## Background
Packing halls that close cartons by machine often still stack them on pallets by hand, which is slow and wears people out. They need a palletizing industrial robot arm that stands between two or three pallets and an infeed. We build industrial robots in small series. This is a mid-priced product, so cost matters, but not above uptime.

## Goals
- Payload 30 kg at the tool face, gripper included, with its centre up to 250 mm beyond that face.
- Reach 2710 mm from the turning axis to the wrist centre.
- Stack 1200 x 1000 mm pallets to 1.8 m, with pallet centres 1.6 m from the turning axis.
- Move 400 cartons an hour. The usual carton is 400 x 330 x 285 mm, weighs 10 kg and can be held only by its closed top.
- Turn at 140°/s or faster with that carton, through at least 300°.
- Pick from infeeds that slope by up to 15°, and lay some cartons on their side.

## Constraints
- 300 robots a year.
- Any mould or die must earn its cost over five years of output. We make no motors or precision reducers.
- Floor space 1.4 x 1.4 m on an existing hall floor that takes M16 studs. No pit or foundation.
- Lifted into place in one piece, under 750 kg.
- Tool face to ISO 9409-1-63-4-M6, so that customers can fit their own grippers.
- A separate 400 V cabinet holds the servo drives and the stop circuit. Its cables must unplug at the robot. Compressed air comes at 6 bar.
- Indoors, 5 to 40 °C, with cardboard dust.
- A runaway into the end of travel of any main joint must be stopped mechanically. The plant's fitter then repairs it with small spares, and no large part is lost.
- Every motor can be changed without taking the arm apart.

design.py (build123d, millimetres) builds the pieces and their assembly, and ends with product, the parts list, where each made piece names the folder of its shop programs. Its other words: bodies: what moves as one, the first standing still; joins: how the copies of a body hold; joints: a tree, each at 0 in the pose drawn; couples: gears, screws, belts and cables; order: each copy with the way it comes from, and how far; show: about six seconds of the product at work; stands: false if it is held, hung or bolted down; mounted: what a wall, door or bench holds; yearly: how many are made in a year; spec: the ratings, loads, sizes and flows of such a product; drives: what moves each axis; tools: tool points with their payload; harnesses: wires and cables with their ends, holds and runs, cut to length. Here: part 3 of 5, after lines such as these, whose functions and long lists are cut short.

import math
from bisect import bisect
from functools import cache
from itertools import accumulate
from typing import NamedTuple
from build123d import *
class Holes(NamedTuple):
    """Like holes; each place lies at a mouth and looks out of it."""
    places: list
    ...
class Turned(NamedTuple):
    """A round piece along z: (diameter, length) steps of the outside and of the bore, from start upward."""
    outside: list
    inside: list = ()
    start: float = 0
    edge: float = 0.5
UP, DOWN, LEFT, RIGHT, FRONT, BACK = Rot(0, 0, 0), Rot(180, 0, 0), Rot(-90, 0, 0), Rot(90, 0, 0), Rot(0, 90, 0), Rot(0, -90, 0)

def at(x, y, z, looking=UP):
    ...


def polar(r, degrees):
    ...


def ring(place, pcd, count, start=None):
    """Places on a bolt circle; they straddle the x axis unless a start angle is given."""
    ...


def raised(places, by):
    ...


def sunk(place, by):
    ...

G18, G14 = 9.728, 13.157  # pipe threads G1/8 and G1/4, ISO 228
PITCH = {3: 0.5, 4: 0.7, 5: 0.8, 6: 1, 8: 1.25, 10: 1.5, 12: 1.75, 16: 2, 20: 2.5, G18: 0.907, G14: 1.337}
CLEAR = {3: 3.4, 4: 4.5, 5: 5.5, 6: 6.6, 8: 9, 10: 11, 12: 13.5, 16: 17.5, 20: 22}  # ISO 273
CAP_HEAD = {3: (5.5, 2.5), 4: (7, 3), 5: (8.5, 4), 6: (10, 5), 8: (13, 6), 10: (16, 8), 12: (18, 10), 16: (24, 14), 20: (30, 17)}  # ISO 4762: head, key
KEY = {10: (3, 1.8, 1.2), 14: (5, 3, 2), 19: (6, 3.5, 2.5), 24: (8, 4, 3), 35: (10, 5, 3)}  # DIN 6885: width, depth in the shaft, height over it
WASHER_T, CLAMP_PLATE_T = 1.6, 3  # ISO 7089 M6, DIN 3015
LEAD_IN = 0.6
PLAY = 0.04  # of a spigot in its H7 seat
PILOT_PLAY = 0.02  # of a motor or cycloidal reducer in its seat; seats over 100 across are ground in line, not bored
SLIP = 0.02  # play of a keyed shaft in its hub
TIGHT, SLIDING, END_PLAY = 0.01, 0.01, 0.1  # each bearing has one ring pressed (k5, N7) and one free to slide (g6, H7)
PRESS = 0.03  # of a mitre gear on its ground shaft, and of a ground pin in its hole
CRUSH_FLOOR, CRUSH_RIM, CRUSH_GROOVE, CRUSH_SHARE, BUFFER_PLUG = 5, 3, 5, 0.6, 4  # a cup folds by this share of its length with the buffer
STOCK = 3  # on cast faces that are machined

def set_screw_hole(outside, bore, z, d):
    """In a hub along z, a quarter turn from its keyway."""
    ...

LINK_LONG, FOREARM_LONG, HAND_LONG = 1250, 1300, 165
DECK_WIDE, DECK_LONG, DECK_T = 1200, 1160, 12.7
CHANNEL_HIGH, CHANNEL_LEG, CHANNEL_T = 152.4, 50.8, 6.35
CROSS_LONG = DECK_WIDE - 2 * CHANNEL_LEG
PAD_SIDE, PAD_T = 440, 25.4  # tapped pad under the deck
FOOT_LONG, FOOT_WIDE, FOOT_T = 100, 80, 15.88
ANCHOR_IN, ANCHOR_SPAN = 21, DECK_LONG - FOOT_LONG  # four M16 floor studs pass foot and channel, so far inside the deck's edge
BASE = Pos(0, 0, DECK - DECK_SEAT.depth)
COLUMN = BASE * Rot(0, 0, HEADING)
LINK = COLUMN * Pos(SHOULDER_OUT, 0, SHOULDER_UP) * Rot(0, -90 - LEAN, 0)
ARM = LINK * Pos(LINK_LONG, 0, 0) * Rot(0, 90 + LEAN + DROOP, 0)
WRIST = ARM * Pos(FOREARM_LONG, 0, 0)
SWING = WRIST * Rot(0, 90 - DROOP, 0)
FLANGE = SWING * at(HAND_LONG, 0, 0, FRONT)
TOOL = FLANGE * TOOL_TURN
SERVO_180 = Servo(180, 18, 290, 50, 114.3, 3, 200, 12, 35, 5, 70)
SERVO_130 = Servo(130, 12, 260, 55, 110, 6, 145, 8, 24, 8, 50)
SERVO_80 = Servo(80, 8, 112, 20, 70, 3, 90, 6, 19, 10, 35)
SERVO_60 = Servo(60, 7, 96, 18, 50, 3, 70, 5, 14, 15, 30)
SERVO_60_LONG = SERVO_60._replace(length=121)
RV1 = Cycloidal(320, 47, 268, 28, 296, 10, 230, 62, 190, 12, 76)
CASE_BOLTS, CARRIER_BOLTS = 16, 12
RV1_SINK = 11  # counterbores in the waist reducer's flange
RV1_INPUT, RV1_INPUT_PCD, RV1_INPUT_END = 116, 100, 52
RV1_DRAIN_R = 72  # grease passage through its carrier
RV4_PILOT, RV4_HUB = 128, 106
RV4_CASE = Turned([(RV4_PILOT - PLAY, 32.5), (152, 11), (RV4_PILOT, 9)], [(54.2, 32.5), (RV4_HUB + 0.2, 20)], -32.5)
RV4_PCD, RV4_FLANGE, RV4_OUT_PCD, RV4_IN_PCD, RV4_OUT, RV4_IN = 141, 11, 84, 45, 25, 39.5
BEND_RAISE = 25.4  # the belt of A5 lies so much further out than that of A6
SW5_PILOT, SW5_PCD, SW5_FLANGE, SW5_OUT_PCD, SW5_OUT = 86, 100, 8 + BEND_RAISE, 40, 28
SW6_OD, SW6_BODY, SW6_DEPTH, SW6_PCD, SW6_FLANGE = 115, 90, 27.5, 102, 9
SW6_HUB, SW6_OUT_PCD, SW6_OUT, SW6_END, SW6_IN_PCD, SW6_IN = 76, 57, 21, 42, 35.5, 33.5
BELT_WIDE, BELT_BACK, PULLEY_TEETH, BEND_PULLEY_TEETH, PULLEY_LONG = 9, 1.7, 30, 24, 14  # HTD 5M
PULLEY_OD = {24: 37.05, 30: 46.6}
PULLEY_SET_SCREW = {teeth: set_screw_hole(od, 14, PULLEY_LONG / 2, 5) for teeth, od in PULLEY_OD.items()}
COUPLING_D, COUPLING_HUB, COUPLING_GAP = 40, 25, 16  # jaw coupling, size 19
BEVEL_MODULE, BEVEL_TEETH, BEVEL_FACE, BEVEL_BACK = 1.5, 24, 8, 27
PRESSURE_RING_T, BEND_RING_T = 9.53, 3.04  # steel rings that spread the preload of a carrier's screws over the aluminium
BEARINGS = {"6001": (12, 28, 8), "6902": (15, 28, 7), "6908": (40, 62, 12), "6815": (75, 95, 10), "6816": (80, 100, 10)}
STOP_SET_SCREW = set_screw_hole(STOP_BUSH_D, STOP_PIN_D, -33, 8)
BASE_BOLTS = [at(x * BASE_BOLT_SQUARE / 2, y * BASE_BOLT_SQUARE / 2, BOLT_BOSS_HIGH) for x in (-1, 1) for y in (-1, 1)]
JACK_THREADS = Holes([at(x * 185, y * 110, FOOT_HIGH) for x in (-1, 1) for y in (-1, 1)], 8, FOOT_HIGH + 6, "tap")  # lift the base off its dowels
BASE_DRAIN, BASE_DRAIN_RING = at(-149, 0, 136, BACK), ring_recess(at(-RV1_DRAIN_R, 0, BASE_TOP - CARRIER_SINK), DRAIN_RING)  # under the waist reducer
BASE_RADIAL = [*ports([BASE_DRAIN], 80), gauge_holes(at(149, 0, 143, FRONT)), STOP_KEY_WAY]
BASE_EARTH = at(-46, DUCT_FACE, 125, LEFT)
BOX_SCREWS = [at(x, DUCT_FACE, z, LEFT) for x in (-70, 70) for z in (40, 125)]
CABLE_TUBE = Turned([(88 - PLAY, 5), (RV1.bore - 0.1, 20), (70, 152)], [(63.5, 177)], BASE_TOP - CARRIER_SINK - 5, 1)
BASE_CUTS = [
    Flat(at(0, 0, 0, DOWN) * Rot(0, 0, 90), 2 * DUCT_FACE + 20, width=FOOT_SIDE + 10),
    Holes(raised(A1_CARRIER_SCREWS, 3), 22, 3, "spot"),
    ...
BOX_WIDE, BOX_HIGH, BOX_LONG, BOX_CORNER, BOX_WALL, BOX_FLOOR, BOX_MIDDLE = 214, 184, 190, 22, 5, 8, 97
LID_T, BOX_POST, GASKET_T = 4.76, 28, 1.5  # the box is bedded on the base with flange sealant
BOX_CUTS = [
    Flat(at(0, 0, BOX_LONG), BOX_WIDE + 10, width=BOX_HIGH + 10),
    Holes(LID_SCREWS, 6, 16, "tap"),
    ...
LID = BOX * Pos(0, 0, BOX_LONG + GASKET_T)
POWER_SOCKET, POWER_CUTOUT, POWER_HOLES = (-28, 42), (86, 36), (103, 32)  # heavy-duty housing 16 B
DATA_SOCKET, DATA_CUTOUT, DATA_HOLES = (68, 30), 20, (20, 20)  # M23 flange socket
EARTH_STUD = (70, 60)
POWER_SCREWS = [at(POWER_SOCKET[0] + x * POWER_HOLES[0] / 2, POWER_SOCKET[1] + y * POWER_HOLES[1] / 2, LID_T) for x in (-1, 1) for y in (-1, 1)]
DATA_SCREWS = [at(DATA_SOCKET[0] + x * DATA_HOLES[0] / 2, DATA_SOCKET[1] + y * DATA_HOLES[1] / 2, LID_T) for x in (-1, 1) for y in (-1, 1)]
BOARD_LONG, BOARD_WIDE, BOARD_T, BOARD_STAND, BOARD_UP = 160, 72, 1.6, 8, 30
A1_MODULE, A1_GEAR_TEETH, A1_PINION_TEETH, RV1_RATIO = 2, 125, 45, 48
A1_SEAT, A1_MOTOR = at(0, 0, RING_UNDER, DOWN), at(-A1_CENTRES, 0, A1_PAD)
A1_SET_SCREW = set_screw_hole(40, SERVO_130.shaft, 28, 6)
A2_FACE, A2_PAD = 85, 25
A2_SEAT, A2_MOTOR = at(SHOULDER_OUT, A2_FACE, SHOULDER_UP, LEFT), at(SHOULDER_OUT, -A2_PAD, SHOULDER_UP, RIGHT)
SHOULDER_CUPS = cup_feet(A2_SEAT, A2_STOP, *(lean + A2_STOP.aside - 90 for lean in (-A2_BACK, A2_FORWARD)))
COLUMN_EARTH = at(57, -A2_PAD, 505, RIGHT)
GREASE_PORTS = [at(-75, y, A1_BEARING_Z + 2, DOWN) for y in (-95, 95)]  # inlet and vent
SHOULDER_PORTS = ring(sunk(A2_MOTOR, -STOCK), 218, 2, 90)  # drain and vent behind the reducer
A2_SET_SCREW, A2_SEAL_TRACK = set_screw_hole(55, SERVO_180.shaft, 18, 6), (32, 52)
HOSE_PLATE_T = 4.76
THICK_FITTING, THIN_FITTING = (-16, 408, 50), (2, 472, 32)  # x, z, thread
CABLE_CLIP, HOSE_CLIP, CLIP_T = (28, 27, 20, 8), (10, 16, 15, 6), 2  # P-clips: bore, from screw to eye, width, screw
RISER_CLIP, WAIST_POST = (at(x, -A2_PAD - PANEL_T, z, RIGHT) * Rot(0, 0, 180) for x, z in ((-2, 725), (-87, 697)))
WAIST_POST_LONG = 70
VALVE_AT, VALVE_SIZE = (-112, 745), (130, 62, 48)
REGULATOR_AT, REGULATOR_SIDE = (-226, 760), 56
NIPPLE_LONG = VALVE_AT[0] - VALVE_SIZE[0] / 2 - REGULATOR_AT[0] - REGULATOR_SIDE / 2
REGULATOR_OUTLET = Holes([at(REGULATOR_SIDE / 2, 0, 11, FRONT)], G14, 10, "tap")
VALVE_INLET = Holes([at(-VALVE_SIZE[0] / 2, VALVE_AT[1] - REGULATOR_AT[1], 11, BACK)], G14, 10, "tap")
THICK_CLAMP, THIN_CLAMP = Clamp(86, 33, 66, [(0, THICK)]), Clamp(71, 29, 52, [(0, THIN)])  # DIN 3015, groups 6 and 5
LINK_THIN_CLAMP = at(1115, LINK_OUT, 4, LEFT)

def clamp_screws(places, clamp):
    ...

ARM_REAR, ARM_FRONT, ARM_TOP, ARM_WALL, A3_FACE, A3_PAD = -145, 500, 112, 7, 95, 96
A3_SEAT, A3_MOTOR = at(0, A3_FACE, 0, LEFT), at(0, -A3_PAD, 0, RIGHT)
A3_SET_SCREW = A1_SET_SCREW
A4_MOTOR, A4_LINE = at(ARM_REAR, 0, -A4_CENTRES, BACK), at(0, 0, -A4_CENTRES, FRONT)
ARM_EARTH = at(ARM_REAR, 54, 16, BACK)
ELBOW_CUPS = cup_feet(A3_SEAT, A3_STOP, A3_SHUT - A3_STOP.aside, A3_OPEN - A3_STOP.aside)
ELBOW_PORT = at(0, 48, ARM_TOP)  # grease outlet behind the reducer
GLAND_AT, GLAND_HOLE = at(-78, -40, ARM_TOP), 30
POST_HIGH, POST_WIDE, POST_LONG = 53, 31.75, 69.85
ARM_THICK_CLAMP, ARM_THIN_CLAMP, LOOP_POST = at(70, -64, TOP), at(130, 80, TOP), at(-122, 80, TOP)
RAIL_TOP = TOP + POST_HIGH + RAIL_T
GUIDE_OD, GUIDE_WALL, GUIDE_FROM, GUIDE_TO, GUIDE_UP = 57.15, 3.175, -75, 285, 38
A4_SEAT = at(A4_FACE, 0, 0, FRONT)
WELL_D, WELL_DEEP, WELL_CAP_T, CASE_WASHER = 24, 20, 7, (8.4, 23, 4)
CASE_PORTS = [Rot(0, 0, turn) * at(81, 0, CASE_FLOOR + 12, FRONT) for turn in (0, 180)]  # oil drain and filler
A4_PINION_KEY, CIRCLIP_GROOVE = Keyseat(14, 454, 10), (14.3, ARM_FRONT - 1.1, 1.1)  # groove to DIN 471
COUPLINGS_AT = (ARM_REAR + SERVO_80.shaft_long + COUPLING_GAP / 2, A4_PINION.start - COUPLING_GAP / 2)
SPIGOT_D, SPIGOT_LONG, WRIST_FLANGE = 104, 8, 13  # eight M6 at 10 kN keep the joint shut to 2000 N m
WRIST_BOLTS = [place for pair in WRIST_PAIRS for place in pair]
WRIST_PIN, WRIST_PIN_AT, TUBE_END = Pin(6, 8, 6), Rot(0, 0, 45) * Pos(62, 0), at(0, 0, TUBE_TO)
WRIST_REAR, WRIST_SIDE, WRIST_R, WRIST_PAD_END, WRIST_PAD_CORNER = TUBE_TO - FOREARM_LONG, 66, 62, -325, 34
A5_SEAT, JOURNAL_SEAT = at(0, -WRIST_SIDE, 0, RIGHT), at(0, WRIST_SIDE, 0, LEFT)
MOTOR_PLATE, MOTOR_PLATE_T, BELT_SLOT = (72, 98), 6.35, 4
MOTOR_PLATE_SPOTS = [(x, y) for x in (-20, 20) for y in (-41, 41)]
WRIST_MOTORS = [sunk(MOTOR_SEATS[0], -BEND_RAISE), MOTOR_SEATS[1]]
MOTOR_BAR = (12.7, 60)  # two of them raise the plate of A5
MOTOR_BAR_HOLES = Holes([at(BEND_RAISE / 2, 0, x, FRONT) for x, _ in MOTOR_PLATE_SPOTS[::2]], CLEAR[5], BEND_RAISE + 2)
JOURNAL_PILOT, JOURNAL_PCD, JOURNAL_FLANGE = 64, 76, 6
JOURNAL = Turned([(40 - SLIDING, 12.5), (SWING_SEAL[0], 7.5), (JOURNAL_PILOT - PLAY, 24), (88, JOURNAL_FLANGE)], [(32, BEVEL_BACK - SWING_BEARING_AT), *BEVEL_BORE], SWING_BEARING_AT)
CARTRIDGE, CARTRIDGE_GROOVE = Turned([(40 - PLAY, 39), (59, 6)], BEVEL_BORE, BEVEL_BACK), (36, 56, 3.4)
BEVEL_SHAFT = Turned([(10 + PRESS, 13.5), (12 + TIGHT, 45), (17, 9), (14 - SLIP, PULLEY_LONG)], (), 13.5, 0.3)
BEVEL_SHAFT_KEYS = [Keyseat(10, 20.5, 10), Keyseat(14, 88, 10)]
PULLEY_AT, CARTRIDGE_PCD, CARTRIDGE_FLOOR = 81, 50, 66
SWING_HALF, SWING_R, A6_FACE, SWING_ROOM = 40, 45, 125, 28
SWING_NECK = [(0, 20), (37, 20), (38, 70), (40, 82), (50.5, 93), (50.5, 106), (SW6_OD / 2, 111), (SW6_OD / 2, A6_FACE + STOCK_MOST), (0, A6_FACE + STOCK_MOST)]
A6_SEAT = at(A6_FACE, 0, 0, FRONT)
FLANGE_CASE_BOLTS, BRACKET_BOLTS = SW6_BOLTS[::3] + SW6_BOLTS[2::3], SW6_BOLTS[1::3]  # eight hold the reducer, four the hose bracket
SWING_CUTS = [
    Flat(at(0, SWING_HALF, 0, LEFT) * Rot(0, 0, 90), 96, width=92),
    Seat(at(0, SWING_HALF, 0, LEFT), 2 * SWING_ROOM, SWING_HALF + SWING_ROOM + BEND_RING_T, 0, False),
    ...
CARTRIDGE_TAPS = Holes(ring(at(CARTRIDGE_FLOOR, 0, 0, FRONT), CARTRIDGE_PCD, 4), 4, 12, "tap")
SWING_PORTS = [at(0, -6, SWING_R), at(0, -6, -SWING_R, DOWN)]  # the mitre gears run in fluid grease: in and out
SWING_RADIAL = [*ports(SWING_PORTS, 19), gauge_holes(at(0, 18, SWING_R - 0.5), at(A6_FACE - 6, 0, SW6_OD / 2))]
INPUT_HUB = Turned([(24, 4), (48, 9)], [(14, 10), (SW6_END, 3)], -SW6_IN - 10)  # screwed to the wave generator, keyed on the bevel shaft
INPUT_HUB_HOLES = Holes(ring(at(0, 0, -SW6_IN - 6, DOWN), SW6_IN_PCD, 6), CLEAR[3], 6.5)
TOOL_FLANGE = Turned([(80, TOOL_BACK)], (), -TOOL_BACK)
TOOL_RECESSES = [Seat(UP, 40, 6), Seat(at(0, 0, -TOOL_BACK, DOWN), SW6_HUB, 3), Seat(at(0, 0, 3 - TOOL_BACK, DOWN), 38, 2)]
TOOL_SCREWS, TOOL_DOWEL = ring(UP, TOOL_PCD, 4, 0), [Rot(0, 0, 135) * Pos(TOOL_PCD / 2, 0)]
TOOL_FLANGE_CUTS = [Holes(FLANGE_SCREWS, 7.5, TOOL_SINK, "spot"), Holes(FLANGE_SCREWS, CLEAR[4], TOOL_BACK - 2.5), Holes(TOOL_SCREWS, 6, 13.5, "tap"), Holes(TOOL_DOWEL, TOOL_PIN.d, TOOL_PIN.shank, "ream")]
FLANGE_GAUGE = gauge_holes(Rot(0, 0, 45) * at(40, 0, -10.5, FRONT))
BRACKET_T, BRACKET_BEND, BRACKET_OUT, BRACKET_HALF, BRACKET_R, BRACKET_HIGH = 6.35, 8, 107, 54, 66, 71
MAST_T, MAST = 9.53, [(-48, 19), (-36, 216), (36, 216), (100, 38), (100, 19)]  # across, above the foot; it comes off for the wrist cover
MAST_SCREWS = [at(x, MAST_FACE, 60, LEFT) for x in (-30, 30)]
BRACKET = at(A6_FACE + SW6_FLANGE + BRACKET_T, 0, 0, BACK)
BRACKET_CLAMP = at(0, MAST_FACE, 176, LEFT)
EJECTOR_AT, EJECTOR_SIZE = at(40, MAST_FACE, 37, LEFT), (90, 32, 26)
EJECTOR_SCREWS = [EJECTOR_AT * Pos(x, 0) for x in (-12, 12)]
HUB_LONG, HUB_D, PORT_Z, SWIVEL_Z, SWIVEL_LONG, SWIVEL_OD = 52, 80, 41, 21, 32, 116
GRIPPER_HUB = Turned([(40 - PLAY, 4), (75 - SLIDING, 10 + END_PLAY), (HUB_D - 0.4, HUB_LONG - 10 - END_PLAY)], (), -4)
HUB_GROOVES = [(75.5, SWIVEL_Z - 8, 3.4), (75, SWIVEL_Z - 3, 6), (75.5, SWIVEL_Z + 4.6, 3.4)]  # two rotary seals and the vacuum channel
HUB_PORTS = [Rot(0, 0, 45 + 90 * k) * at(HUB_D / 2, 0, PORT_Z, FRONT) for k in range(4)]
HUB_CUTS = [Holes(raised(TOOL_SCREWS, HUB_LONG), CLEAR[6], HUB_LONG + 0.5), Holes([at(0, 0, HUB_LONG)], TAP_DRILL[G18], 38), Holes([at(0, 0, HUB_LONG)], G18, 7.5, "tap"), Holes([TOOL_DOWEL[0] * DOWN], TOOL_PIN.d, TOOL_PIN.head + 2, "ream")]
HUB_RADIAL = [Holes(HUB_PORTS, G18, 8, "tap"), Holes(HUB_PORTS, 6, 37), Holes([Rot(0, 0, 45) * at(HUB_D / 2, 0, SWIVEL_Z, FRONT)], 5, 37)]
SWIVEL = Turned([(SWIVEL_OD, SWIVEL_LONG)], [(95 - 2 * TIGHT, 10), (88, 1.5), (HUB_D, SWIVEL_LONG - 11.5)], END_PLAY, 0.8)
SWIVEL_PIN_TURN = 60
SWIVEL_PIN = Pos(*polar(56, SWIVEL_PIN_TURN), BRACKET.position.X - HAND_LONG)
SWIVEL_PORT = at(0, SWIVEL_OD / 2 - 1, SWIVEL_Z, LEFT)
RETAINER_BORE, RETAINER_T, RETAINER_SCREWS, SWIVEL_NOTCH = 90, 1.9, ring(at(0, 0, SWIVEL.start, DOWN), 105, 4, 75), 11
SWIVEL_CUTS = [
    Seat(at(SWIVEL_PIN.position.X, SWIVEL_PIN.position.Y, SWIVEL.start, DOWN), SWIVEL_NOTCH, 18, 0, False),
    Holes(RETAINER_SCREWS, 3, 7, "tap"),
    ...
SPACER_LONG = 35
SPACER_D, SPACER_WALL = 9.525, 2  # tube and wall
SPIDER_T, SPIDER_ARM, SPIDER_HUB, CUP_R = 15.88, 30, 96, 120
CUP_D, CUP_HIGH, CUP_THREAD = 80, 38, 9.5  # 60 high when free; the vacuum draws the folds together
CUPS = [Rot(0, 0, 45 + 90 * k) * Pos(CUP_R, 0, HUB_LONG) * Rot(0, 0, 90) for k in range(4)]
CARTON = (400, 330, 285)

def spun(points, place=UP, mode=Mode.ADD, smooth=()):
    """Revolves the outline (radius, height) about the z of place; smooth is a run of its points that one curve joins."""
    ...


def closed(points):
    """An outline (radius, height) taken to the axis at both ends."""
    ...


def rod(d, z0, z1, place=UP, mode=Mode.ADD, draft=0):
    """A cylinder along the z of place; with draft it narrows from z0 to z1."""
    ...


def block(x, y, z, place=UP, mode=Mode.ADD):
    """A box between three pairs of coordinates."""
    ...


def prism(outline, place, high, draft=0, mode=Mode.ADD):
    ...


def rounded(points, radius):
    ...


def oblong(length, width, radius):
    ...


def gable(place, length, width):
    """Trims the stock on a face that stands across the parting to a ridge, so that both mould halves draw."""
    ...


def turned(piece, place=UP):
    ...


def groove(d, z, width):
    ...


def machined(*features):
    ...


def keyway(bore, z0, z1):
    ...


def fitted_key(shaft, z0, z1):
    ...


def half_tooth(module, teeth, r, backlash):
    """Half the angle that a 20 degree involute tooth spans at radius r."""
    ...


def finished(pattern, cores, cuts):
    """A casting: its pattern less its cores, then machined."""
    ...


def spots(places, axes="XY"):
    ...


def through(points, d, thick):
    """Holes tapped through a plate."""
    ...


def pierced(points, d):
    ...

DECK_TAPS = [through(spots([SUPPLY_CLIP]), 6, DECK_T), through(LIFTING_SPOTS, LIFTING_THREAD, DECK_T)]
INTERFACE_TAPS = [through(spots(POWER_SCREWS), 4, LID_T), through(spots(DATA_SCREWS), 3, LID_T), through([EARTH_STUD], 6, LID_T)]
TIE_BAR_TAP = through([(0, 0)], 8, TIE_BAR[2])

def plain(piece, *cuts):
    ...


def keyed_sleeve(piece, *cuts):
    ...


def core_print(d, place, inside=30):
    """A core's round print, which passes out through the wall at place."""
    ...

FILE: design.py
def make_motor_bar():
    with BuildPart() as bar:
        with BuildSketch():
            Rectangle(BEND_RAISE, MOTOR_BAR[0])
        extrude(amount=MOTOR_BAR[1] / 2, both=True)
        machined(MOTOR_BAR_HOLES)
    return bar.part


MOTOR_PLATE_TAPS = through(spots(ring(UP, SERVO_60.pcd, 4)), SERVO_60.screw, MOTOR_PLATE_T)


def make_motor_plate():
    with BuildPart() as plate:
        with BuildSketch():
            RectangleRounded(*MOTOR_PLATE, 6)
            pierced([(0, 0)], SERVO_60.pilot + 0.4)
            pierced(spots(MOTOR_PLATE_TAPS.places), MOTOR_PLATE_TAPS.d)
            with Locations(*MOTOR_PLATE_SPOTS):
                SlotCenterToCenter(BELT_SLOT, CLEAR[5], mode=Mode.SUBTRACT)
        extrude(amount=MOTOR_PLATE_T)
    return plate.part


JOURNAL_HOLES = Holes(ring(at(0, 0, WRIST_SIDE + JOURNAL_FLANGE), JOURNAL_PCD, 6), CLEAR[5], JOURNAL_FLANGE + 0.5)
CARTRIDGE_HOLES = Holes(ring(at(0, 0, CARTRIDGE_FLOOR + 6), CARTRIDGE_PCD, 4), CLEAR[4], 6.5)


def make_journal():
    return plain(JOURNAL, JOURNAL_HOLES)


def make_cartridge():
    with BuildPart() as cartridge:
        turned(CARTRIDGE)
        groove(*CARTRIDGE_GROOVE)
        machined(CARTRIDGE_HOLES)
    return cartridge.part


def make_bevel_shaft():
    return plain(BEVEL_SHAFT, *BEVEL_SHAFT_KEYS)


@cache
def swing_housing_pattern():
    with BuildPart() as swing:
        spun(SWING_NECK, FRONT)
        gable(A6_SEAT, 125, 125)
        spun(closed([(SWING_R - 2, -SWING_HALF - STOCK), (SWING_R, 0), (SWING_R - 2, SWING_HALF + STOCK)]), LEFT)
    return swing.part


@cache
def swing_housing_core():
    with BuildPart() as core:
        core_print(2 * (SWING_ROOM - STOCK), at(0, SWING_HALF, 0, LEFT), SWING_HALF + SWING_ROOM + BEND_RING_T - STOCK)
        core_print(SW6_BODY - 2 * STOCK, A6_SEAT, SW6_DEPTH + 0.5 - STOCK)
        rod(54, CARTRIDGE_FLOOR + STOCK, A6_FACE, FRONT)
        rod(34, 0, A6_FACE, FRONT)
    return core.part


def make_swing_housing():
    return finished(swing_housing_pattern(), [swing_housing_core()], [*SWING_CUTS, CARTRIDGE_TAPS, *SWING_RADIAL])


def make_input_hub():
    return keyed_sleeve(INPUT_HUB, INPUT_HUB_HOLES)


def make_tool_flange():
    return plain(TOOL_FLANGE, *TOOL_RECESSES, *TOOL_FLANGE_CUTS, FLANGE_GAUGE)


# ================================================================ hose bracket and gripper
BRACKET_TAPS = [BRACKET.inverse() * at(HAND_LONG, 0, 0, FRONT) * SWIVEL_PIN]


def bracket_foot(reach):
    """The leg on the sixth reducer's flange, notched for that one's screws, without its drilled holes."""
    with BuildSketch() as foot:
        Circle(BRACKET_R)
        Rectangle(2 * BRACKET_HALF, reach, align=(Align.CENTER, Align.MIN))
        pierced([(0, 0)], SW6_BODY + 0.6)
        for turn in (0, 90):
            RectangleRounded(110, 38, 5, rotation=turn, mode=Mode.SUBTRACT)
    return foot.sketch.face()


def bracket_upright():
    """The leg beside the wrist, from the end of the bend, without its tapped holes."""
    root = BRACKET_BEND + BRACKET_T
    with BuildSketch() as upright:
        with BuildLine():
            FilletPolyline((-BRACKET_HALF, root), (-BRACKET_HALF, BRACKET_HIGH), (BRACKET_HALF, BRACKET_HIGH), (BRACKET_HALF, root), radius=10)
            Line((BRACKET_HALF, root), (-BRACKET_HALF, root))
        make_face()
    return upright.sketch.face()


BRACKET_HOLES = [through(spots(BRACKET_TAPS), 5, BRACKET_T), Holes(raised(BRACKET_BOLTS, BRACKET_T), CLEAR[4], BRACKET_T), Holes(raised(MAST_SCREWS, -MAST_T), 6, BRACKET_T, "tap")]
MAST_HOLES = [through(spots(clamp_screws([BRACKET_CLAMP], THIN_CLAMP), "XZ"), 6, MAST_T), through(spots(EJECTOR_SCREWS, "XZ"), 4, MAST_T), Holes([at(x, z, MAST_T) for x, z in spots(MAST_SCREWS, "XZ")], CLEAR[6], MAST_T)]


def make_hose_bracket():
    start, outer = BRACKET_OUT - BRACKET_BEND, BRACKET_BEND + BRACKET_T
    with BuildPart() as bracket:
        prism(bracket_foot(start), UP, BRACKET_T)
        with BuildSketch(Plane.YZ):
            with Locations((start, outer)):
                Circle(outer)
                Circle(BRACKET_BEND, mode=Mode.SUBTRACT)
                Rectangle(outer, outer, align=(Align.MIN, Align.MAX), mode=Mode.INTERSECT)
        extrude(amount=BRACKET_HALF, both=True)
        prism(bracket_upright(), at(0, BRACKET_OUT + BRACKET_T, 0, RIGHT), BRACKET_T)
        machined(*BRACKET_HOLES)
    return bracket.part


def make_hose_mast():
    with BuildPart() as mast:
        with BuildSketch():
            add(rounded(MAST, 6))
            for holes in MAST_HOLES:
                pierced(spots(holes.places), holes.d)
        extrude(amount=MAST_T)
    return mast.part


def make_gripper_hub():
    with BuildPart() as hub:
        turned(GRIPPER_HUB)
        for cut in HUB_GROOVES:
            groove(*cut)
        machined(*HUB_CUTS, *HUB_RADIAL)
    return hub.part


def make_swivel_ring():
    return plain(SWIVEL, *SWIVEL_CUTS)


def make_swivel_retainer():
    with BuildPart() as retainer:
        with BuildSketch():
            Circle(SWIVEL_OD / 2)
            pierced([(0, 0)], RETAINER_BORE)
            with PolarLocations(SWIVEL_OD / 2, 1, SWIVEL_PIN_TURN):
                RectangleRounded(16, SWIVEL_NOTCH + 1, 3, mode=Mode.SUBTRACT)
            pierced(spots(RETAINER_SCREWS), CLEAR[3])
        extrude(amount=RETAINER_T)
    return retainer.part


def make_spacer():
    return tube(SPACER_D - 2 * SPACER_WALL, SPACER_D, SPACER_LONG)


CUP_PORTS = through(spots(CUPS), G14, SPIDER_T)
SPIDER_HOLES = Holes(raised(TOOL_SCREWS, SPIDER_T), CLEAR[6], SPIDER_T)


def make_spider():
    with BuildPart() as spider:
        with BuildSketch() as outline:
            for angle in (45, 135):
                SlotCenterToCenter(2 * CUP_R, SPIDER_ARM, rotation=angle)
            fillet(outline.vertices().sort_by_distance((0, 0, 0))[:4], SPIDER_HUB / 2)
            pierced(spots(CUPS), CUP_PORTS.d)
            pierced(spots(TOOL_SCREWS), CLEAR[6])
            pierced([(0, 0)], 24)
        extrude(amount=SPIDER_T)
    return spider.part


# ================================================================ bought parts
def hexagon(across, z0, z1, place=UP, mode=Mode.ADD):
    with BuildSketch() as outline:
        RegularPolygon(across / 2, 6, major_radius=False)
    prism(outline.sketch.face(), place * Pos(0, 0, z0), z1 - z0, mode=mode)


@cache
def cap_screw(d, length):
    head, key = CAP_HEAD[d]
    with BuildPart() as screw:
        spun(closed([(d / 2 - 0.4, -length), (d / 2, 0.4 - length), (d / 2, 0), (head / 2, 0), (head / 2, 0.9 * d), (head / 2 - 0.1 * d, d)]))
        hexagon(key, 0.45 * d, d, mode=Mode.SUBTRACT)
    return screw.part


def set_screw(d, length):
    """ISO 4026; its top lies on z = 0."""
    with BuildPart() as screw:
        spun(closed([(d / 2 - 0.6, -length), (d / 2, 0.6 - length), (d / 2, 0)]))
        hexagon(d / 2, -0.39 * length, 0, mode=Mode.SUBTRACT)
    return screw.part


def tube(bore, outside, long, start=0):
    with BuildPart() as part:
        spun([(bore / 2, start), (outside / 2, start), (outside / 2, start + long), (bore / 2, start + long)])
    return part.part


def washer():
    return tube(6.4, 12, WASHER_T)


def dowel(d, long):
    return plain(Turned([(d, long)], edge=0.6))


def diamond_pin(pin):
    """Its shank, ground oversize for a press fit, lies below z = 0. The head keeps its full size along y only."""
    with BuildSketch() as head:
        Circle(pin.d / 2)
        Polygon(*(polar(pin.d * reach, 90 * k) for k, reach in enumerate((0.4, 0.7, 0.4, 0.7))), align=None, mode=Mode.SUBTRACT)
    with BuildPart() as part:
        turned(Turned([(pin.d + PRESS, pin.shank), (pin.d - SLIDING, pin.head)], (), -pin.shank, LEAD_IN))
        prism(head.sketch, UP, pin.head, mode=Mode.SUBTRACT)
    return part.part


def nut(d, across, high):
    with BuildPart() as part:
        hexagon(across, 0, high)
        rod(d, 0, high, mode=Mode.SUBTRACT)
    return part.part


def parallel_key(shaft, long):
    width, depth, over = KEY[shaft]
    with BuildPart() as key:
        prism(oblong(long, width, width), at(shaft / 2 - depth, 0, 0, FRONT), depth + over)
    return key.part


def raceway(size, play, inset):
    """The inner ring's outside, with the groove that the balls run in."""
    bore, outside, wide = BEARINGS[size]
    land, deep = (bore + 0.32 * (outside - bore)) / 2 + play, 0.06 * (outside - bore)
    return [(land, inset), (land, 0.3 * wide), (land - deep, 0.4 * wide), (land - deep, 0.6 * wide), (land, 0.7 * wide), (land, wide - inset)]


def bearing_inner(size):
    bore, _, wide = BEARINGS[size]
    with BuildPart() as part:
        spun([(bore / 2, 0), *raceway(size, 0, 0), (bore / 2, wide)])
    return part.part


def bearing_outer(size):
    """The outer ring with balls and shields."""
    bore, outside, wide = BEARINGS[size]
    far = (outside - 0.25 * (outside - bore)) / 2
    with BuildPart() as part:
        spun([(far, 0.3), (far, 0), (outside / 2, 0), (outside / 2, wide), (far, wide), (far, wide - 0.3), *raceway(size, 0.05, 0.3)[::-1]])
    return part.part


def shaft_seal(d, outside, wide):
    r, room = d / 2, (outside - d) / 2
    case = [(0.93, 0), (1, 0.1), (1, 0.9), (0.93, 1), (0.76, 1), (0.72, 0.95), (0.72, 0.28)]
    lip = [(0.3, 0.28), (0.25, 0.42), (0.3, 0.56), (0.3, 0.95), (0.23, 0.95), (0, 0.72), (0.205, 0.28), (0.22, 0)]
    with BuildPart() as seal:
        spun([(r + a * room, b * wide) for a, b in case] + [(r + a * wide, b * wide) for a, b in lip])
    return seal.part


def o_ring(bore, cord):
    with BuildPart() as part:
        Torus((bore + cord) / 2, cord / 2)
    return part.part


def make_circlip():
    with BuildPart() as clip:
        add(tube(CIRCLIP_GROOVE[0], 18.7, 1))
        block((0, 12), (-1, 1), (0, 1), mode=Mode.SUBTRACT)
    return clip.part


def buffer(stop):
    """Its plug is pressed into the mouth of a cup."""
    return plain(Turned([(stop.cup - 2 * stop.wall + 0.3, BUFFER_PLUG), (stop.cup + 2 * CRUSH_RIM, stop.buffer)], (), stop.long - BUFFER_PLUG, 1))


def make_sealing_cap():
    with BuildPart() as cap:
        turned(Turned([(WELL_D, WELL_CAP_T)], (), -WELL_CAP_T))
        rod(WELL_D - 4, -WELL_CAP_T, -1.5, mode=Mode.SUBTRACT)
    return cap.part


def make_screw_plug():
    with BuildPart() as plug:
        turned(Turned([(G18, 6), (14, 3)], (), -6, 0.4))
        hexagon(5, -2, 3, mode=Mode.SUBTRACT)
    return plug.part


def make_tie_post():
    with BuildPart() as post:
        hexagon(13, 0, 40)
        rod(8, -8, 0)
    return post.part


def clip_eye(bore, reach, *_):
    return at(-reach, 0, bore / 2 + 3, LEFT)


def p_clip(bore, reach, wide, screw):
    """Its screw hole lies on z, its foot on z = 0; the cables run along y."""
    with BuildPart() as clip:
        block((-reach + 2, screw + 2), (-wide / 2, wide / 2), (0, CLIP_T))
        rod(bore + 6, -wide / 2, wide / 2, clip_eye(bore, reach))
        rod(bore, -wide, wide, clip_eye(bore, reach), Mode.SUBTRACT)
        rod(screw + 0.4, 0, CLIP_T, mode=Mode.SUBTRACT)
    return clip.part


def make_nipple():
    with BuildPart() as nipple:
        turned(Turned([(G14, 7), (16, NIPPLE_LONG), (G14, 7)], (), -7))
        for start in (0, NIPPLE_LONG - 8):
            hexagon(17, start, start + 8)
        rod(8, -7, NIPPLE_LONG + 7, mode=Mode.SUBTRACT)
    return nipple.part


def make_waist_grommet():
    """Its thin lip lies on the cables' sleeve."""
    return plain(Turned([(CABLE_TUBE.inside[0][0], 10), (70, 4)], [(56, 12.5), (CABLE_CLIP[0] + 2, 1.5)], -10, 0.4))


def make_taper_plug():
    with BuildPart() as plug:
        turned(Turned([(G18, 8)], (), -8, 0.4))
        hexagon(5, -4, 0, mode=Mode.SUBTRACT)
    return plug.part


def servo_sockets(servo):
    """The mouths of the power and the encoder socket."""
    side = servo.flange / 2
    if servo.flange > 100:
        return at(side + 22, -19, 40 - servo.length), at(side + 22, 19, 40 - servo.length)
    return at(side + 11, -13, -28, DOWN), at(side + 11, 13, -28, DOWN)


def servo_stator(servo):
    """Housing with winding: the flange's face on z = 0, the shaft toward +z."""
    side, notch, large = servo.flange / 2, servo.pcd / math.sqrt(8) - CAP_HEAD[servo.screw][0] / 2 - 2, servo.flange > 100
    with BuildPart() as stator:
        prism(oblong(servo.flange, servo.flange, servo.flange / 10), DOWN, servo.length)
        for k in range(4):
            block((notch, side), (notch, side), (-servo.length, -servo.plate), Rot(0, 0, 90 * k), Mode.SUBTRACT)
        rod(servo.pilot - PILOT_PLAY, 0, servo.pilot_high)
        for mouth, d in zip(servo_sockets(servo), (26, 20) if large else (16, 10)):
            if large:
                rod(d, -36, 0, mouth)
                block((-24, 0), (-d / 2 + 2, d / 2 - 2), (-34, -12), mouth)
            else:
                rod(d, -20, 0, mouth)
                block((-13, 0), (-d / 2 + 2, d / 2 - 2), (-19, -10), mouth)
        rod(servo.shaft + 6.1, -servo.length, servo.pilot_high, mode=Mode.SUBTRACT)
        rod(side + 1, -0.65 * servo.length - 0.1, -servo.plate - 7.9, mode=Mode.SUBTRACT)
        rod(1.4 * side, -0.94 * servo.length, -0.72 * servo.length, mode=Mode.SUBTRACT)
        machined(Holes(ring(UP, servo.pcd, 4), CLEAR[servo.screw], servo.plate, "spot"))
    return stator.part


def servo_rotor(servo):
    front, rear, journal = -servo.plate - 8, -0.65 * servo.length, servo.shaft + 6
    tail = -servo.length - servo.cap / 2
    with BuildPart() as rotor:
        turned(Turned([(journal, rear - tail), (servo.flange / 2, front - rear), (journal, servo.shoulder - front), (servo.shaft - SLIP, servo.shaft_long - servo.shoulder)], (), tail))
        fitted_key(servo.shaft, servo.shoulder + 2, servo.shaft_long - 2)
    return rotor.part


def servo_brake(servo):
    return tube(servo.shaft + 6.5, 0.7 * servo.flange, 0.22 * servo.length, -0.94 * servo.length)


def servo_encoder(servo):
    with BuildPart() as encoder:
        turned(Turned([(0.8 * servo.flange, servo.cap)], (), -servo.length - servo.cap, servo.cap / 10))
        rod(servo.shaft + 7, -servo.length - servo.cap / 2 - 1, -servo.length, mode=Mode.SUBTRACT)
    return encoder.part


def cycloidal_case(unit):
    """Pin ring with the main bearings' outer races: the seat on z = 0, the output toward +z."""
    race = unit.depth + unit.flange - 16
    with BuildPart() as case:
        turned(Turned([(unit.pilot - PILOT_PLAY, unit.depth), (unit.od, unit.flange)], [(unit.carrier + 0.1, 8), (unit.carrier + 6.1, race), (unit.carrier + 0.1, 8)], -unit.depth))
        groove(unit.pilot - 5, -6.8, 3.6)
        screws = ring(at(0, 0, unit.flange), unit.pcd, CASE_BOLTS)
        machined(Holes(screws, CLEAR[unit.screw], unit.flange, "spot"), *[Holes(screws, 18, RV1_SINK, "spot")] * (unit is RV1))
    return case.part


def carrier_holes(unit):
    return Holes(ring(at(0, 0, unit.out), unit.out_pcd, CARRIER_BOLTS), unit.out_screw, 1.75 * unit.out_screw, "tap")


def cycloidal_carrier(unit):
    """Output carrier with its cranks and discs."""
    race = unit.depth + unit.flange - 16.2
    with BuildPart() as carrier:
        turned(Turned([(unit.carrier - PILOT_PLAY, 6.1), (unit.carrier + 6, race), (unit.carrier - PILOT_PLAY, unit.out - unit.flange + 8.1)], [(unit.bore, unit.depth + unit.out - 2)], 2 - unit.depth))
        if unit is RV1:
            rod(RV1_INPUT + 0.1, -unit.depth, 10, mode=Mode.SUBTRACT)
            rod(RV1_INPUT + 10.1, -10, 10, mode=Mode.SUBTRACT)
            rod(8, -unit.depth, unit.out, Pos(-RV1_DRAIN_R, 0), Mode.SUBTRACT)
        else:
            rod(unit.bore + 6.1, unit.out - 30.1, unit.out - 9.9, mode=Mode.SUBTRACT)
        machined(carrier_holes(unit))
    return carrier.part


RV1_INPUT_HOLES = Holes(ring(at(0, 0, -RV1_INPUT_END, DOWN), RV1_INPUT_PCD, 6), 6, 14, "tap")
RV4_INPUT_HOLES = Holes(ring(at(0, 0, -RV4_IN, DOWN), RV4_IN_PCD, 6), 4, 6.5, "tap")
RV4_OUTPUT_HOLES = Holes(ring(at(0, 0, RV4_OUT), RV4_OUT_PCD, 12), 6, 13, "tap")
SW5_OUTPUT_HOLES = Holes(ring(at(0, 0, SW5_OUT), SW5_OUT_PCD, 8), 8, 13, "tap")
SW6_OUTPUT_HOLES = Holes(ring(at(0, 0, SW6_OUT), SW6_OUT_PCD, 12, 0), 4, 6, "tap")
SW6_INPUT_HOLES = Holes(ring(at(0, 0, -SW6_IN, DOWN), SW6_IN_PCD, 6), 3, 4.5, "tap")


def make_waist_reducer_input():
    return plain(Turned([(RV1_INPUT - PLAY, RV1_INPUT_END - 9.9), (RV1_INPUT + 10, 19.8)], [(RV1.bore, RV1_INPUT_END + 9.9)], -RV1_INPUT_END), RV1_INPUT_HOLES)


def input_gear(piece, key_long):
    with BuildPart() as shaft:
        turned(piece)
        fitted_key(round(piece.outside[0][0]), piece.start + 2, piece.start + 2 + key_long)
    return shaft.part


def reducer_case(piece, pcd, count, top, thick, screw=5):
    return plain(piece, Holes(ring(at(0, 0, top), pcd, count), CLEAR[screw], thick, "spot"))


def make_roll_reducer_case():
    with BuildPart() as case:
        add(reducer_case(RV4_CASE, RV4_PCD, 12, RV4_FLANGE, RV4_FLANGE))
        groove(RV4_PILOT - 5, -6.8, 3.6)
    return case.part


def coupling_sectors(count, first, angle):
    """The outlines of a hub's jaws, or of a spider's legs."""
    with BuildSketch() as sectors:
        with PolarLocations(0, count, first):
            Polygon(*(polar(r, side * angle / 2) for r, side in ((5, -1), (COUPLING_D, -1), (COUPLING_D, 1), (5, 1))), align=None)
        Circle(COUPLING_D / 2, mode=Mode.INTERSECT)
    return sectors.sketch


def coupling_set_screw(bore):
    return set_screw_hole(COUPLING_D, bore, -(COUPLING_GAP + COUPLING_HUB) / 2, 5)


def coupling_hub(bore):
    """The middle of the spider lies on z = 0, the hub toward -z."""
    face = -COUPLING_GAP / 2
    with BuildPart() as hub:
        prism(coupling_sectors(3, 30, 36), at(0, 0, face), COUPLING_GAP - 2)
        rod(26, face, -face, mode=Mode.SUBTRACT)
        add(tube(bore, COUPLING_D, COUPLING_HUB, face - COUPLING_HUB))
        keyway(bore, face - COUPLING_HUB, face)
        machined(coupling_set_screw(bore))
    return hub.part


def make_coupling_spider():
    with BuildPart() as spider:
        prism(coupling_sectors(6, 0, 24.4), at(0, 0, -6), 12)
        rod(24, -COUPLING_GAP / 2, COUPLING_GAP / 2)
        rod(18, -COUPLING_GAP / 2, COUPLING_GAP / 2, mode=Mode.SUBTRACT)
    return spider.part


def timing_pulley(teeth, flange):
    """The motor's pulley guides the belt between flanges; the other has none, so that the belt slips on."""
    rim = [(round(PULLEY_OD[teeth]) + 5, flange)] * bool(flange)
    with BuildPart() as pulley:
        turned(Turned([*rim, (PULLEY_OD[teeth], PULLEY_LONG - 2 * flange), *rim], [(14, PULLEY_LONG)], edge=0.3))
        with BuildSketch(Plane.XY.offset(flange)):
            with PolarLocations(PULLEY_OD[teeth] / 2 - 0.6, teeth, -90):
                Circle(1.6)
        extrude(amount=PULLEY_LONG - 2 * flange, mode=Mode.SUBTRACT)
        keyway(14, 0, PULLEY_LONG)
        machined(PULLEY_SET_SCREW[teeth])
    return pulley.part


def belt_outline(centres, driven, motor):
    """Round a pulley of radius driven at the origin, and one of radius motor toward -x."""
    wrap = 90 + math.degrees(math.asin((driven - motor) / centres))
    (x, y), (u, v) = polar(driven, wrap), polar(motor, wrap)
    with BuildSketch() as outline:
        with BuildLine():
            ThreePointArc((x, -y), (driven, 0), (x, y))
            Line((x, y), (u - centres, v))
            ThreePointArc((u - centres, v), (-motor - centres, 0), (u - centres, -v))
            Line((u - centres, -v), (x, -y))
        make_face()
    return outline.sketch.face()


def belt(centres, teeth):
    with BuildPart() as part:
        for back, mode in ((BELT_BACK, Mode.ADD), (0, Mode.SUBTRACT)):  # drawn without its teeth
            prism(belt_outline(centres, PULLEY_OD[PULLEY_TEETH] / 2 + back, PULLEY_OD[teeth] / 2 + back), at(0, 0, (PULLEY_LONG - BELT_WIDE) / 2), BELT_WIDE, mode=mode)
    return part.part


def make_mitre_gear():
    """The cone's apex lies at the origin, the hub toward +z."""
    pitch = BEVEL_MODULE * BEVEL_TEETH / 2
    cone = pitch * math.sqrt(2)
    toe = 1 - BEVEL_FACE / cone
    heel = Plane((pitch, 0, pitch), x_dir=(1, 0, -1), z_dir=(1, 0, 1))
    flank = [polar(r, half_tooth(BEVEL_MODULE, BEVEL_TEETH * math.sqrt(2), r, 0.15)) for r in (cone + BEVEL_MODULE * k for k in (-1.6, -0.5, 0.25, 1))]
    outline = [heel.from_local_coords((x - cone, side * y)) for side in (1, -1) for x, y in flank[::side]]
    tooth = Solid.make_loft([Wire.make_polygon([point * size for point in outline]) for size in (toe + 0.005, 0.995)], True)
    drop = 1.25 * BEVEL_MODULE / math.sqrt(2)
    root, under = (pitch - drop, pitch + drop), (pitch - 3 * drop, pitch + 3 * drop)
    with BuildPart() as gear:
        spun([(5, toe * root[1]), (toe * root[0], toe * root[1]), root, under, (12, under[1]), (12, BEVEL_BACK - 2), (8.5, BEVEL_BACK - 2), (8.5, BEVEL_BACK), (5, BEVEL_BACK)])
        add([Rot(0, 0, 360 * k / BEVEL_TEETH) * tooth for k in range(BEVEL_TEETH)])
        keyway(10, 0, BEVEL_BACK)
    return gear.part


def conduit_fitting(thread, conduit):
    """Its shoulder on z = 0, the thread toward -z."""
    with BuildPart() as fitting:
        turned(Turned([(thread, 13), (conduit + 8, 28)], [(thread - 8, 17), (conduit, 24)], -13, 1))
        hexagon(conduit + 8.5, 0, 8)
        rod(thread - 8, 0, 4, mode=Mode.SUBTRACT)
        rod(conduit, 4, 9, mode=Mode.SUBTRACT)
    return fitting.part


def make_grommet():
    return plain(Turned([(GLAND_HOLE, 16), (GLAND_HOLE + 8, 4)], [(18, 20)], -16, 1))


def make_knob():
    with BuildPart() as knob:
        turned(Turned([(8, 16), (20, 8), (40, 22)], edge=1))
        with BuildSketch(Plane.XY.offset(24)):
            with PolarLocations(23, 7):
                Circle(6)
        extrude(amount=22, mode=Mode.SUBTRACT)
    return knob.part


def make_power_socket():
    with BuildPart() as socket:
        prism(oblong(POWER_HOLES[0] + 10, POWER_HOLES[1] + 12, 4), UP, 4)
        prism(oblong(93, 43, 5), UP, 28)
        block((-40, 40), (-16, 16), (-18, 0))
        block((-40, 40), (-17, 17), (14, 28), mode=Mode.SUBTRACT)
        machined(Holes([Pos(-POWER_SOCKET[0], -POWER_SOCKET[1], 4 - LID_T) * screw for screw in POWER_SCREWS], CLEAR[4], 4, "spot"))
    return socket.part


def make_data_socket():
    with BuildPart() as socket:
        prism(oblong(27, 27, 3), UP, 3)
        turned(Turned([(19, 10), (22, 22)], (), -10))
        rod(18, 10, 22, mode=Mode.SUBTRACT)
        machined(Holes([Pos(-DATA_SOCKET[0], -DATA_SOCKET[1], 3 - LID_T) * screw for screw in DATA_SCREWS], CLEAR[3], 3, "spot"))
    return socket.part


def make_valve_terminal():
    long, high, deep = VALVE_SIZE
    with BuildPart() as terminal:
        block((-long / 2, long / 2), (-high / 2, high / 2), (0, 22))
        for k in range(-2, 3):
            block((20 * k - 9, 20 * k + 9), (3 - high / 2, high / 2 - 3), (22, deep))
        machined(Holes([at(x, 0, 22) for x in (-58, 58)], CLEAR[4], 22, "spot"), VALVE_INLET)
    return terminal.part

def make_regulator():
    """Its back on z = 0; the knob points to -y, the filter bowl to +y."""
    half = REGULATOR_SIDE / 2
    with BuildPart() as regulator:
        prism(oblong(REGULATOR_SIDE, REGULATOR_SIDE, 4), UP, 47)
        turned(Turned([(40, 58), (14, 6)], (), half - 1, 3), at(0, 0, 24, LEFT))
        turned(Turned([(14, 6), (42, 20)], (), 46, 1))
        add(make_regulator_knob(), mode=Mode.SUBTRACT)
        machined(Holes([at(x, -21, 47) for x in (-21, 21)], CLEAR[4], 47, "spot"), REGULATOR_OUTLET)
    return regulator.part


def make_regulator_knob():
    with BuildPart() as knob:
        turned(Turned([(24, 6), (14, 4), (30, 8), (38, 52)], (), REGULATOR_SIDE / 2 - 10, 2), at(0, 0, 24, RIGHT))
    return knob.part


def make_ejector():
    long, high, deep = EJECTOR_SIZE
    with BuildPart() as ejector:
        prism(oblong(long, high, 3), UP, deep)
        prism(oblong(22, 20, 2), at(long / 2 - 15, 0, deep), 4)
        turned(Turned([(16, 30)], (), long / 2 - 1, 1), at(0, 0, deep / 2, BACK))
        machined(Holes([EJECTOR_AT.inverse() * screw for screw in raised(EJECTOR_SCREWS, deep)], CLEAR[4], deep, "spot"))
    return ejector.part


def make_push_in_fitting():
    with BuildPart() as fitting:
        turned(Turned([(G18, 6), (12.5, 17)], (), -6, 0.4))
        hexagon(13, 0, 8)
        rod(5, -6, 17, mode=Mode.SUBTRACT)
    return fitting.part


def make_cup_elbow():
    """Screws into the back of the spider; the hose comes from -x."""
    port = at(0, 0, PORT_Z - HUB_LONG, BACK)
    with BuildPart() as elbow:
        hexagon(17, -19, 0)
        rod(13, 0, 22, port)
        rod(G14, 0, 6)
        rod(6, -15, 6, mode=Mode.SUBTRACT)
        rod(5, 0, 22, port, Mode.SUBTRACT)
    return elbow.part


def make_cup_stem():
    with BuildPart() as stem:
        turned(Turned([(G14, CUP_THREAD), (13, 14)], (), -CUP_THREAD))
        hexagon(17, 0, 6)
        rod(6, -CUP_THREAD, 14, mode=Mode.SUBTRACT)
    return stem.part


def make_suction_cup():
    r = CUP_D / 2
    with BuildPart() as cup:
        spun([(6.5, 6), (11, 6), (12, 13), (r - 3, 20), (r - 3, 22), (r - 12, 29), (r, CUP_HIGH - 1), (r, CUP_HIGH), (r - 2, CUP_HIGH), (r - 16, 29), (r - 9, 21), (9, 15), (6.5, 14)])
    return cup.part


def make_carton():
    long, wide, high = CARTON
    with BuildPart() as carton:
        block((-long / 2, long / 2), (-wide / 2, wide / 2), (0, high))
    return carton.part


# ================================================================ where the drives and fittings lie
CHANNEL_Z = FOOT_T + CHANNEL_HIGH / 2
SIDE_CHANNELS = [Rot(0, 0, turn) * at(0, CROSS_LONG / 2, CHANNEL_Z, FRONT) for turn in (-90, 90)]
CROSS_CHANNELS = [Rot(0, 0, turn) * at(0, y, CHANNEL_Z, FRONT) for turn in (0, 180) for y in (PAD_SIDE / 2 + 30, DECK_LONG / 2 - CHANNEL_LEG)]
FEET = [Rot(0, 0, turn) * Pos((DECK_WIDE - FOOT_WIDE) / 2, side * ANCHOR_SPAN / 2) for turn in (0, 180) for side in (-1, 1)]
PLATE, BOX_INSIDE = BASE * LID, raised(BOX_SCREWS, BOX_FLOOR)
TIE_PLACE = BASE * Pos(-BOX_SCREWS[0].position.X, 0, 0) * BOX_INSIDE[0]
WAIST_RV, SHOULDER_RV, ELBOW_RV = COLUMN * A1_SEAT, COLUMN * A2_SEAT, ARM * A3_SEAT
SHOULDER_CARRIER, ELBOW_CARRIER = LINK * at(0, A2_FACE, 0, LEFT), LINK * at(LINK_LONG, A3_FACE, 0, LEFT)
ROLL_RV, BEND_SW, FLANGE_SW = ARM * A4_SEAT, WRIST * A5_SEAT * DOWN, SWING * A6_SEAT
FOREARM_AXIS, DRIVE_LINE, CROSS_AXIS, HAND_AXIS = ARM * FRONT, ARM * A4_LINE, WRIST * LEFT, SWING * FRONT
HALF_TOOTH = Rot(0, 0, 180 / BEVEL_TEETH)
BEVEL_AXES = [SWING * LEFT, HAND_AXIS * HALF_TOOTH]
ROTORS = [COLUMN * A1_MOTOR * DOWN, COLUMN * A2_MOTOR * DOWN, ARM * A3_MOTOR * DOWN, DRIVE_LINE * Pos(0, 0, ARM_REAR), *(WRIST * place for place in WRIST_MOTORS)]
MOTORS = [place * Rot(0, 0, turn) for place, turn in zip(ROTORS, (90, 180, -90, 180, 180, 0))]
SERVOS = [SERVO_130, SERVO_180, SERVO_130, SERVO_80, SERVO_60_LONG, SERVO_60]
PULLEYS = raised([ROTORS[4], WRIST * sunk(A5_SEAT, -BEND_RAISE), ROTORS[5], SWING * JOURNAL_SEAT], PULLEY_AT - WRIST_SIDE)
COUPLINGS = [DRIVE_LINE * Pos(0, 0, z) for z in COUPLINGS_AT]
COUPLING_HUBS = [place * looking for place in COUPLINGS for looking in (UP, DOWN)]  # on the motor, both ends of the shaft, the pinion
EARTH_POINTS = [PLATE * at(*EARTH_STUD, 0, DOWN), COLUMN * COLUMN_EARTH, ARM * ARM_EARTH, BASE * sunk(BASE_EARTH, -BOX_FLOOR)]
BELTS = [PULLEYS[1], WRIST * sunk(JOURNAL_SEAT, WRIST_SIDE - PULLEY_AT)]
FITTINGS = [COLUMN * at(x, A2_FACE + HOSE_PLATE_T, z, LEFT) for x, z, _ in (THICK_FITTING, THIN_FITTING)]
VALVES, REGULATOR = (COLUMN * at(x, -A2_PAD, z, LEFT) for x, z in (VALVE_AT, REGULATOR_AT))
HAND_BRACKET = SWING * BRACKET
THIN_CLAMPS = [LINK * LINK_THIN_CLAMP, ARM * ARM_THIN_CLAMP, ARM * LOOP_POST * Pos(0, 0, POST_HIGH), HAND_BRACKET * BRACKET_CLAMP]
GUIDE_AXIS = ARM * at(0, 0, RAIL_TOP + GUIDE_UP, FRONT)
CABLE_CLIPS = [COLUMN * RISER_CLIP, COLUMN * sunk(WAIST_POST, -WAIST_POST_LONG)]
TAPER_PLUGS = [
    *raised([COLUMN * port * DOWN for port in GREASE_PORTS], 20),
    *(frame * sunk(port, 1) for frame, places in ((COLUMN, SHOULDER_PORTS), (BASE, [BASE_DRAIN]), (ARM, [ELBOW_PORT]), (FOREARM_AXIS, CASE_PORTS), (SWING, SWING_PORTS)) for port in places),
]
WRIST_SCREWS = [FOREARM_AXIS * TUBE_END * place for place in raised(WRIST_BOLTS, WRIST_FLANGE)]
CRUSH_CUPS = [*(COLUMN * foot for foot in SHOULDER_CUPS), *(ARM * foot for foot in ELBOW_CUPS)]
PUSH_INS = [*(TOOL * port for port in HUB_PORTS), FLANGE * SWIVEL_PORT]
CUP_SEATS = raised(CUPS, SPIDER_T)
GRIP = HUB_LONG + SPIDER_T + CUP_HIGH


def motor_screws(k):
    return ring(MOTORS[k] * at(0, 0, -SERVOS[k].plate, DOWN), SERVOS[k].pcd, 4)


def on_shaft(hole, shaft, length):
    """Where a set screw of this length lies when its tip bears on the shaft."""
    return at(0, (SLIP - shaft) / 2 - length, hole.places[0].position.Z, RIGHT)


DRIVE_SET_SCREWS = [rotor * on_shaft(hole, servo.shaft, 8) for rotor, servo, hole in zip(ROTORS, SERVOS, (A1_SET_SCREW, A2_SET_SCREW, A3_SET_SCREW))]
HUB_SET_SCREWS = [
    *(hub * on_shaft(coupling_set_screw(bore), bore, 8) for hub, bore in zip(COUPLING_HUBS, (SERVO_80.shaft, 14, 14, 14))),
    *(pulley * on_shaft(PULLEY_SET_SCREW[PULLEY_TEETH], 14, 8) for pulley in PULLEYS),
]


def in_recess(recess):
    return sunk(recess.place, recess.depth / 2)


def copies(piece, places, frame=UP):
    return [frame * place * piece for place in places]


# ================================================================ product
S235, C45, CRMO, IRON = "mild steel S235", "steel C45", "alloy steel 42CrMo4", "ductile iron"
A356, AL, AL_SHEET = "aluminium A356", "aluminium 6061-T6", "aluminium 5052-H32"  # the foundry treats A356 to T6 before it is machined
GLOSS, BLUE, FRAME_PAINT, ZINC, BLACKENED, ANODISED, PLASTIC = "#171c25 gloss paint", "#1c3a52 paint", "#34130f paint", "zinc steel", "blackened steel", "black anodised", "black plastic"
MOTOR_180 = "AC servo motor 400 V 8 kW, 22 N m at 3500 rpm, 15 A, with shaft seal, 24 V spring brake and absolute encoder"
MOTOR_130 = "AC servo motor 400 V 3 kW, 9.5 N m, up to 3600 rpm, with shaft seal, 24 V spring brake and absolute encoder"
MOTOR_80 = "AC servo motor 400 V 750 W, 2.4 N m, up to 6000 rpm, with shaft seal, 24 V spring brake and absolute encoder"
MOTOR_60 = "AC servo motor 400 V 400 W, 1.27 N m, up to 5000 rpm, with shaft seal, 24 V spring brake and absolute encoder"
MOTOR_60_LONG = "AC servo motor 400 V 600 W, 1.91 N m, up to 6500 rpm, with shaft seal, 24 V spring brake and absolute encoder"
RV2_RATIO, RV3_RATIO, RV4_RATIO, SW5_RATIO, SW6_RATIO = 161, 126, 49, 80, 50
WAIST_REDUCER = f"hollow cycloidal reducer with main bearings, {RV1_RATIO} to 1, 1470 N m"
SHOULDER_REDUCER = f"cycloidal reducer with main bearings, {RV2_RATIO} to 1, 3100 N m"
ELBOW_REDUCER = f"cycloidal reducer with main bearings, {RV3_RATIO} to 1, 1000 N m"
ROLL_REDUCER = f"hollow cycloidal reducer with roller main bearings and output seal, 152 across, bore 36, {RV4_RATIO} to 1, 200 N m, tilting moment 1160 N m"
BEND_REDUCER = f"strain wave reducer, high-torque set 32 in a sealed case with input shaft and output ball bearing, {SW5_RATIO} to 1, 153 N m"
FLANGE_REDUCER = f"strain wave reducer, sealed hollow unit 25 with input bearings and crossed roller output bearing, {SW6_RATIO} to 1, 39 N m, tilting moment 258 N m"
# At 0.6 bar of vacuum four cups hold 680 N. With friction 0.5 and a factor of 2, that allows the 10 kg carton 12 m/s2 sideways, 20 kg 3.6 and 28 kg 1.2.
SUCTION_CUP = "bellows suction cup 80 mm, 1.5 folds, nitrile, 170 N, on a G1/4 stem that shuts when the cup is uncovered"
DIAMOND_PIN_6 = "diamond dowel pin 6 x 14, hardened and ground, shank u6, head g6"
EJECTOR_UNIT = "compact vacuum ejector 6 bar, 90 l/min, 24 V 3 W, with normally open suction valve, blow-off valve, non-return valve, vacuum switch and silencer"
VALVE_UNIT = "pneumatic valve terminal 24 V 2 W, 6 bar, with pressure switch and M12 tool socket: one 3/2 station normally open, four spares shut and plugged"


def tapped(cuts):
    threads = [
        {"male": False, "d": cut.d, "pitch": PITCH[cut.d], "from": point(place), "to": point(place, 0, 0, -cut.depth)}
        for cut in cuts if isinstance(cut, Holes) and cut.kind == "tap" for place in cut.places
    ]
    return {"threads": threads} if threads else {}


def male(d, pitch, z0, z1):
    return {"male": True, "d": d, "pitch": pitch, "from": [0, 0, z0], "to": [0, 0, z1]}


def made(folder, material, finish, *cuts):
    return {"folder": folder, "material": material, "finish": finish} | tapped(cuts)


def bought(name, material, finish, grams, *cuts, **more):
    return {"bought": name, "material": material, "finish": finish, "grams": grams} | tapped(cuts) | more


def standard(name):
    """Cap screws are of class 12.9. All screws and set screws are fitted with medium thread locker, taper plugs with sealant."""
    return {"bought": name} | ({"finish": BLACKENED} if name.startswith(("ISO4762", "ISO4026", "ISO7089")) else {})


def point(frame, x=0, y=0, z=0):
    return [round(v, 4) for v in (frame * Pos(x, y, z)).position]


def way(frame, x=0, y=0, z=1):
    return [round(v, 8) for v in ((frame * Pos(x, y, z)).position - frame.position).normalized()]


# Each piece: the body of each copy, and how it is made or bought.
PIECES = {
    "Deck plate": (["base"], made("deck_plate", S235, "#3c424b paint", *DECK_TAPS)),
    "Robot pad": (["base"], made("robot_pad", S235, FRAME_PAINT, through(spots(BASE_BOLTS), 20, PAD_T))),
    "Side channel": (["base"] * 2, made("side_channel", S235, FRAME_PAINT)),
    "Cross channel": (["base"] * 4, made("cross_channel", S235, FRAME_PAINT)),
    "Foot": (["base"] * 4, made("foot", S235, FRAME_PAINT)),
    "Base": (["base"], made("base", IRON, GLOSS, *BASE_CUTS, JACK_THREADS, *BASE_RADIAL)),
    "Base bolt": (["base"] * 4, standard("ISO4762 M20x70")),
    "Base dowel": (["base"], standard("ISO2338 12x40")),
    "Base diamond pin": (["base"], bought("diamond dowel pin 12 x 40, hardened and ground, shank r6, head g6", "steel", "bright steel", 32)),
    "Cable tube": (["base"], made("cable_tube", C45, BLACKENED)),
    "Tube O-ring": (["base"], standard("ORING 72x2.5")),
    "Drain O-ring": (["base"], standard("ORING 12x2")),
    "Waist grommet": (["base"], bought("rubber membrane grommet 63.5 x 30", "rubber", "black rubber", 20)),
    "Box gasket": (["base"], made("box_gasket", "rubber EPDM", "black rubber")),
    "Junction box": (["base"], made("junction_box", A356, GLOSS, *BOX_CUTS)),
    "Tie bar": (["base"], made("tie_bar", S235, ZINC, TIE_BAR_TAP)),
    "Tie post": (["base"], bought("hexagon standoff M8 x 40, male", "steel", ZINC, 48, threads=[male(8, PITCH[8], 0, -8)])),
    "Box screw": (["base"] * 2, standard("ISO4762 M8x20")),
    "Tie bar screw": (["base"] * 2, standard("ISO4762 M8x30")),
    "Interface plate": (["base"], made("interface_plate", S235, ZINC, *INTERFACE_TAPS)),
    "Interface plate screw": (["base"] * 4, standard("ISO4762 M6x20")),
    "Power socket": (["base"], bought("heavy-duty bulkhead connector 16 B, modular, 48 contacts, 500 V 40 A", "aluminium", "grey paint", 320)),
    "Power socket screw": (["base"] * 4, standard("ISO4762 M4x8")),
    "Data socket": (["base"], bought("M23 signal flange socket, 6 pins", "brass", "nickel", 45)),
    "Data socket screw": (["base"] * 4, standard("ISO4762 M3x6")),
    "Supply clip": (["base"], bought("rubber-lined P-clip DIN 3016, 10 x 15", "steel", ZINC, 10)),
    "Supply clip screw": (["base"], standard("ISO4762 M6x12")),
    "Earth lock washer": (["base", "column", "arm", "base"], bought("serrated lock washer DIN 6798 A 6.4", "spring steel", ZINC, 0.4)),
    "Earth screw": (["base"], standard("ISO4762 M6x25")),
    "Earth nut": (["base"] * 2, standard("ISO4032 M6")),
    "Earth washer": (["base"] * 2, standard("ISO7089 M6") | {"finish": ZINC}),
    "Base bonding screw": (["base"], standard("ISO4762 M6x20")),
    "Bonding screw": (["column", "arm"], standard("ISO4762 M6x10")),
    "Encoder board": (["base"], made("encoder_board", "FR4", "green")),
    "Board post": (["base"] * 6, bought("hexagon standoff M3 x 8, tapped through", "brass", "nickel", 1.3, through([(0, 0)], 3, BOARD_STAND))),
    "Board screw": (["base"] * 6, standard("ISO4762 M3x5")),
    "Board post screw": (["base"] * 6, standard("ISO4762 M3x8")),
    "Stop bush": (["base"], made("stop_bush", CRMO, BLACKENED, STOP_SET_SCREW)),
    "Stop pin": (["base"], made("stop_pin", CRMO, BLACKENED)),
    "Stop set screw": (["base"], standard("ISO4026 M8x12")),
    "Stop sleeve": (["base"], bought("polyurethane bush 29 x 38 x 56, 92 Shore A", "TPU", "black rubber", 29)),
    "Shoulder crush cup": (["column"] * 2, made("shoulder_crush_cup", S235, BLACKENED)),
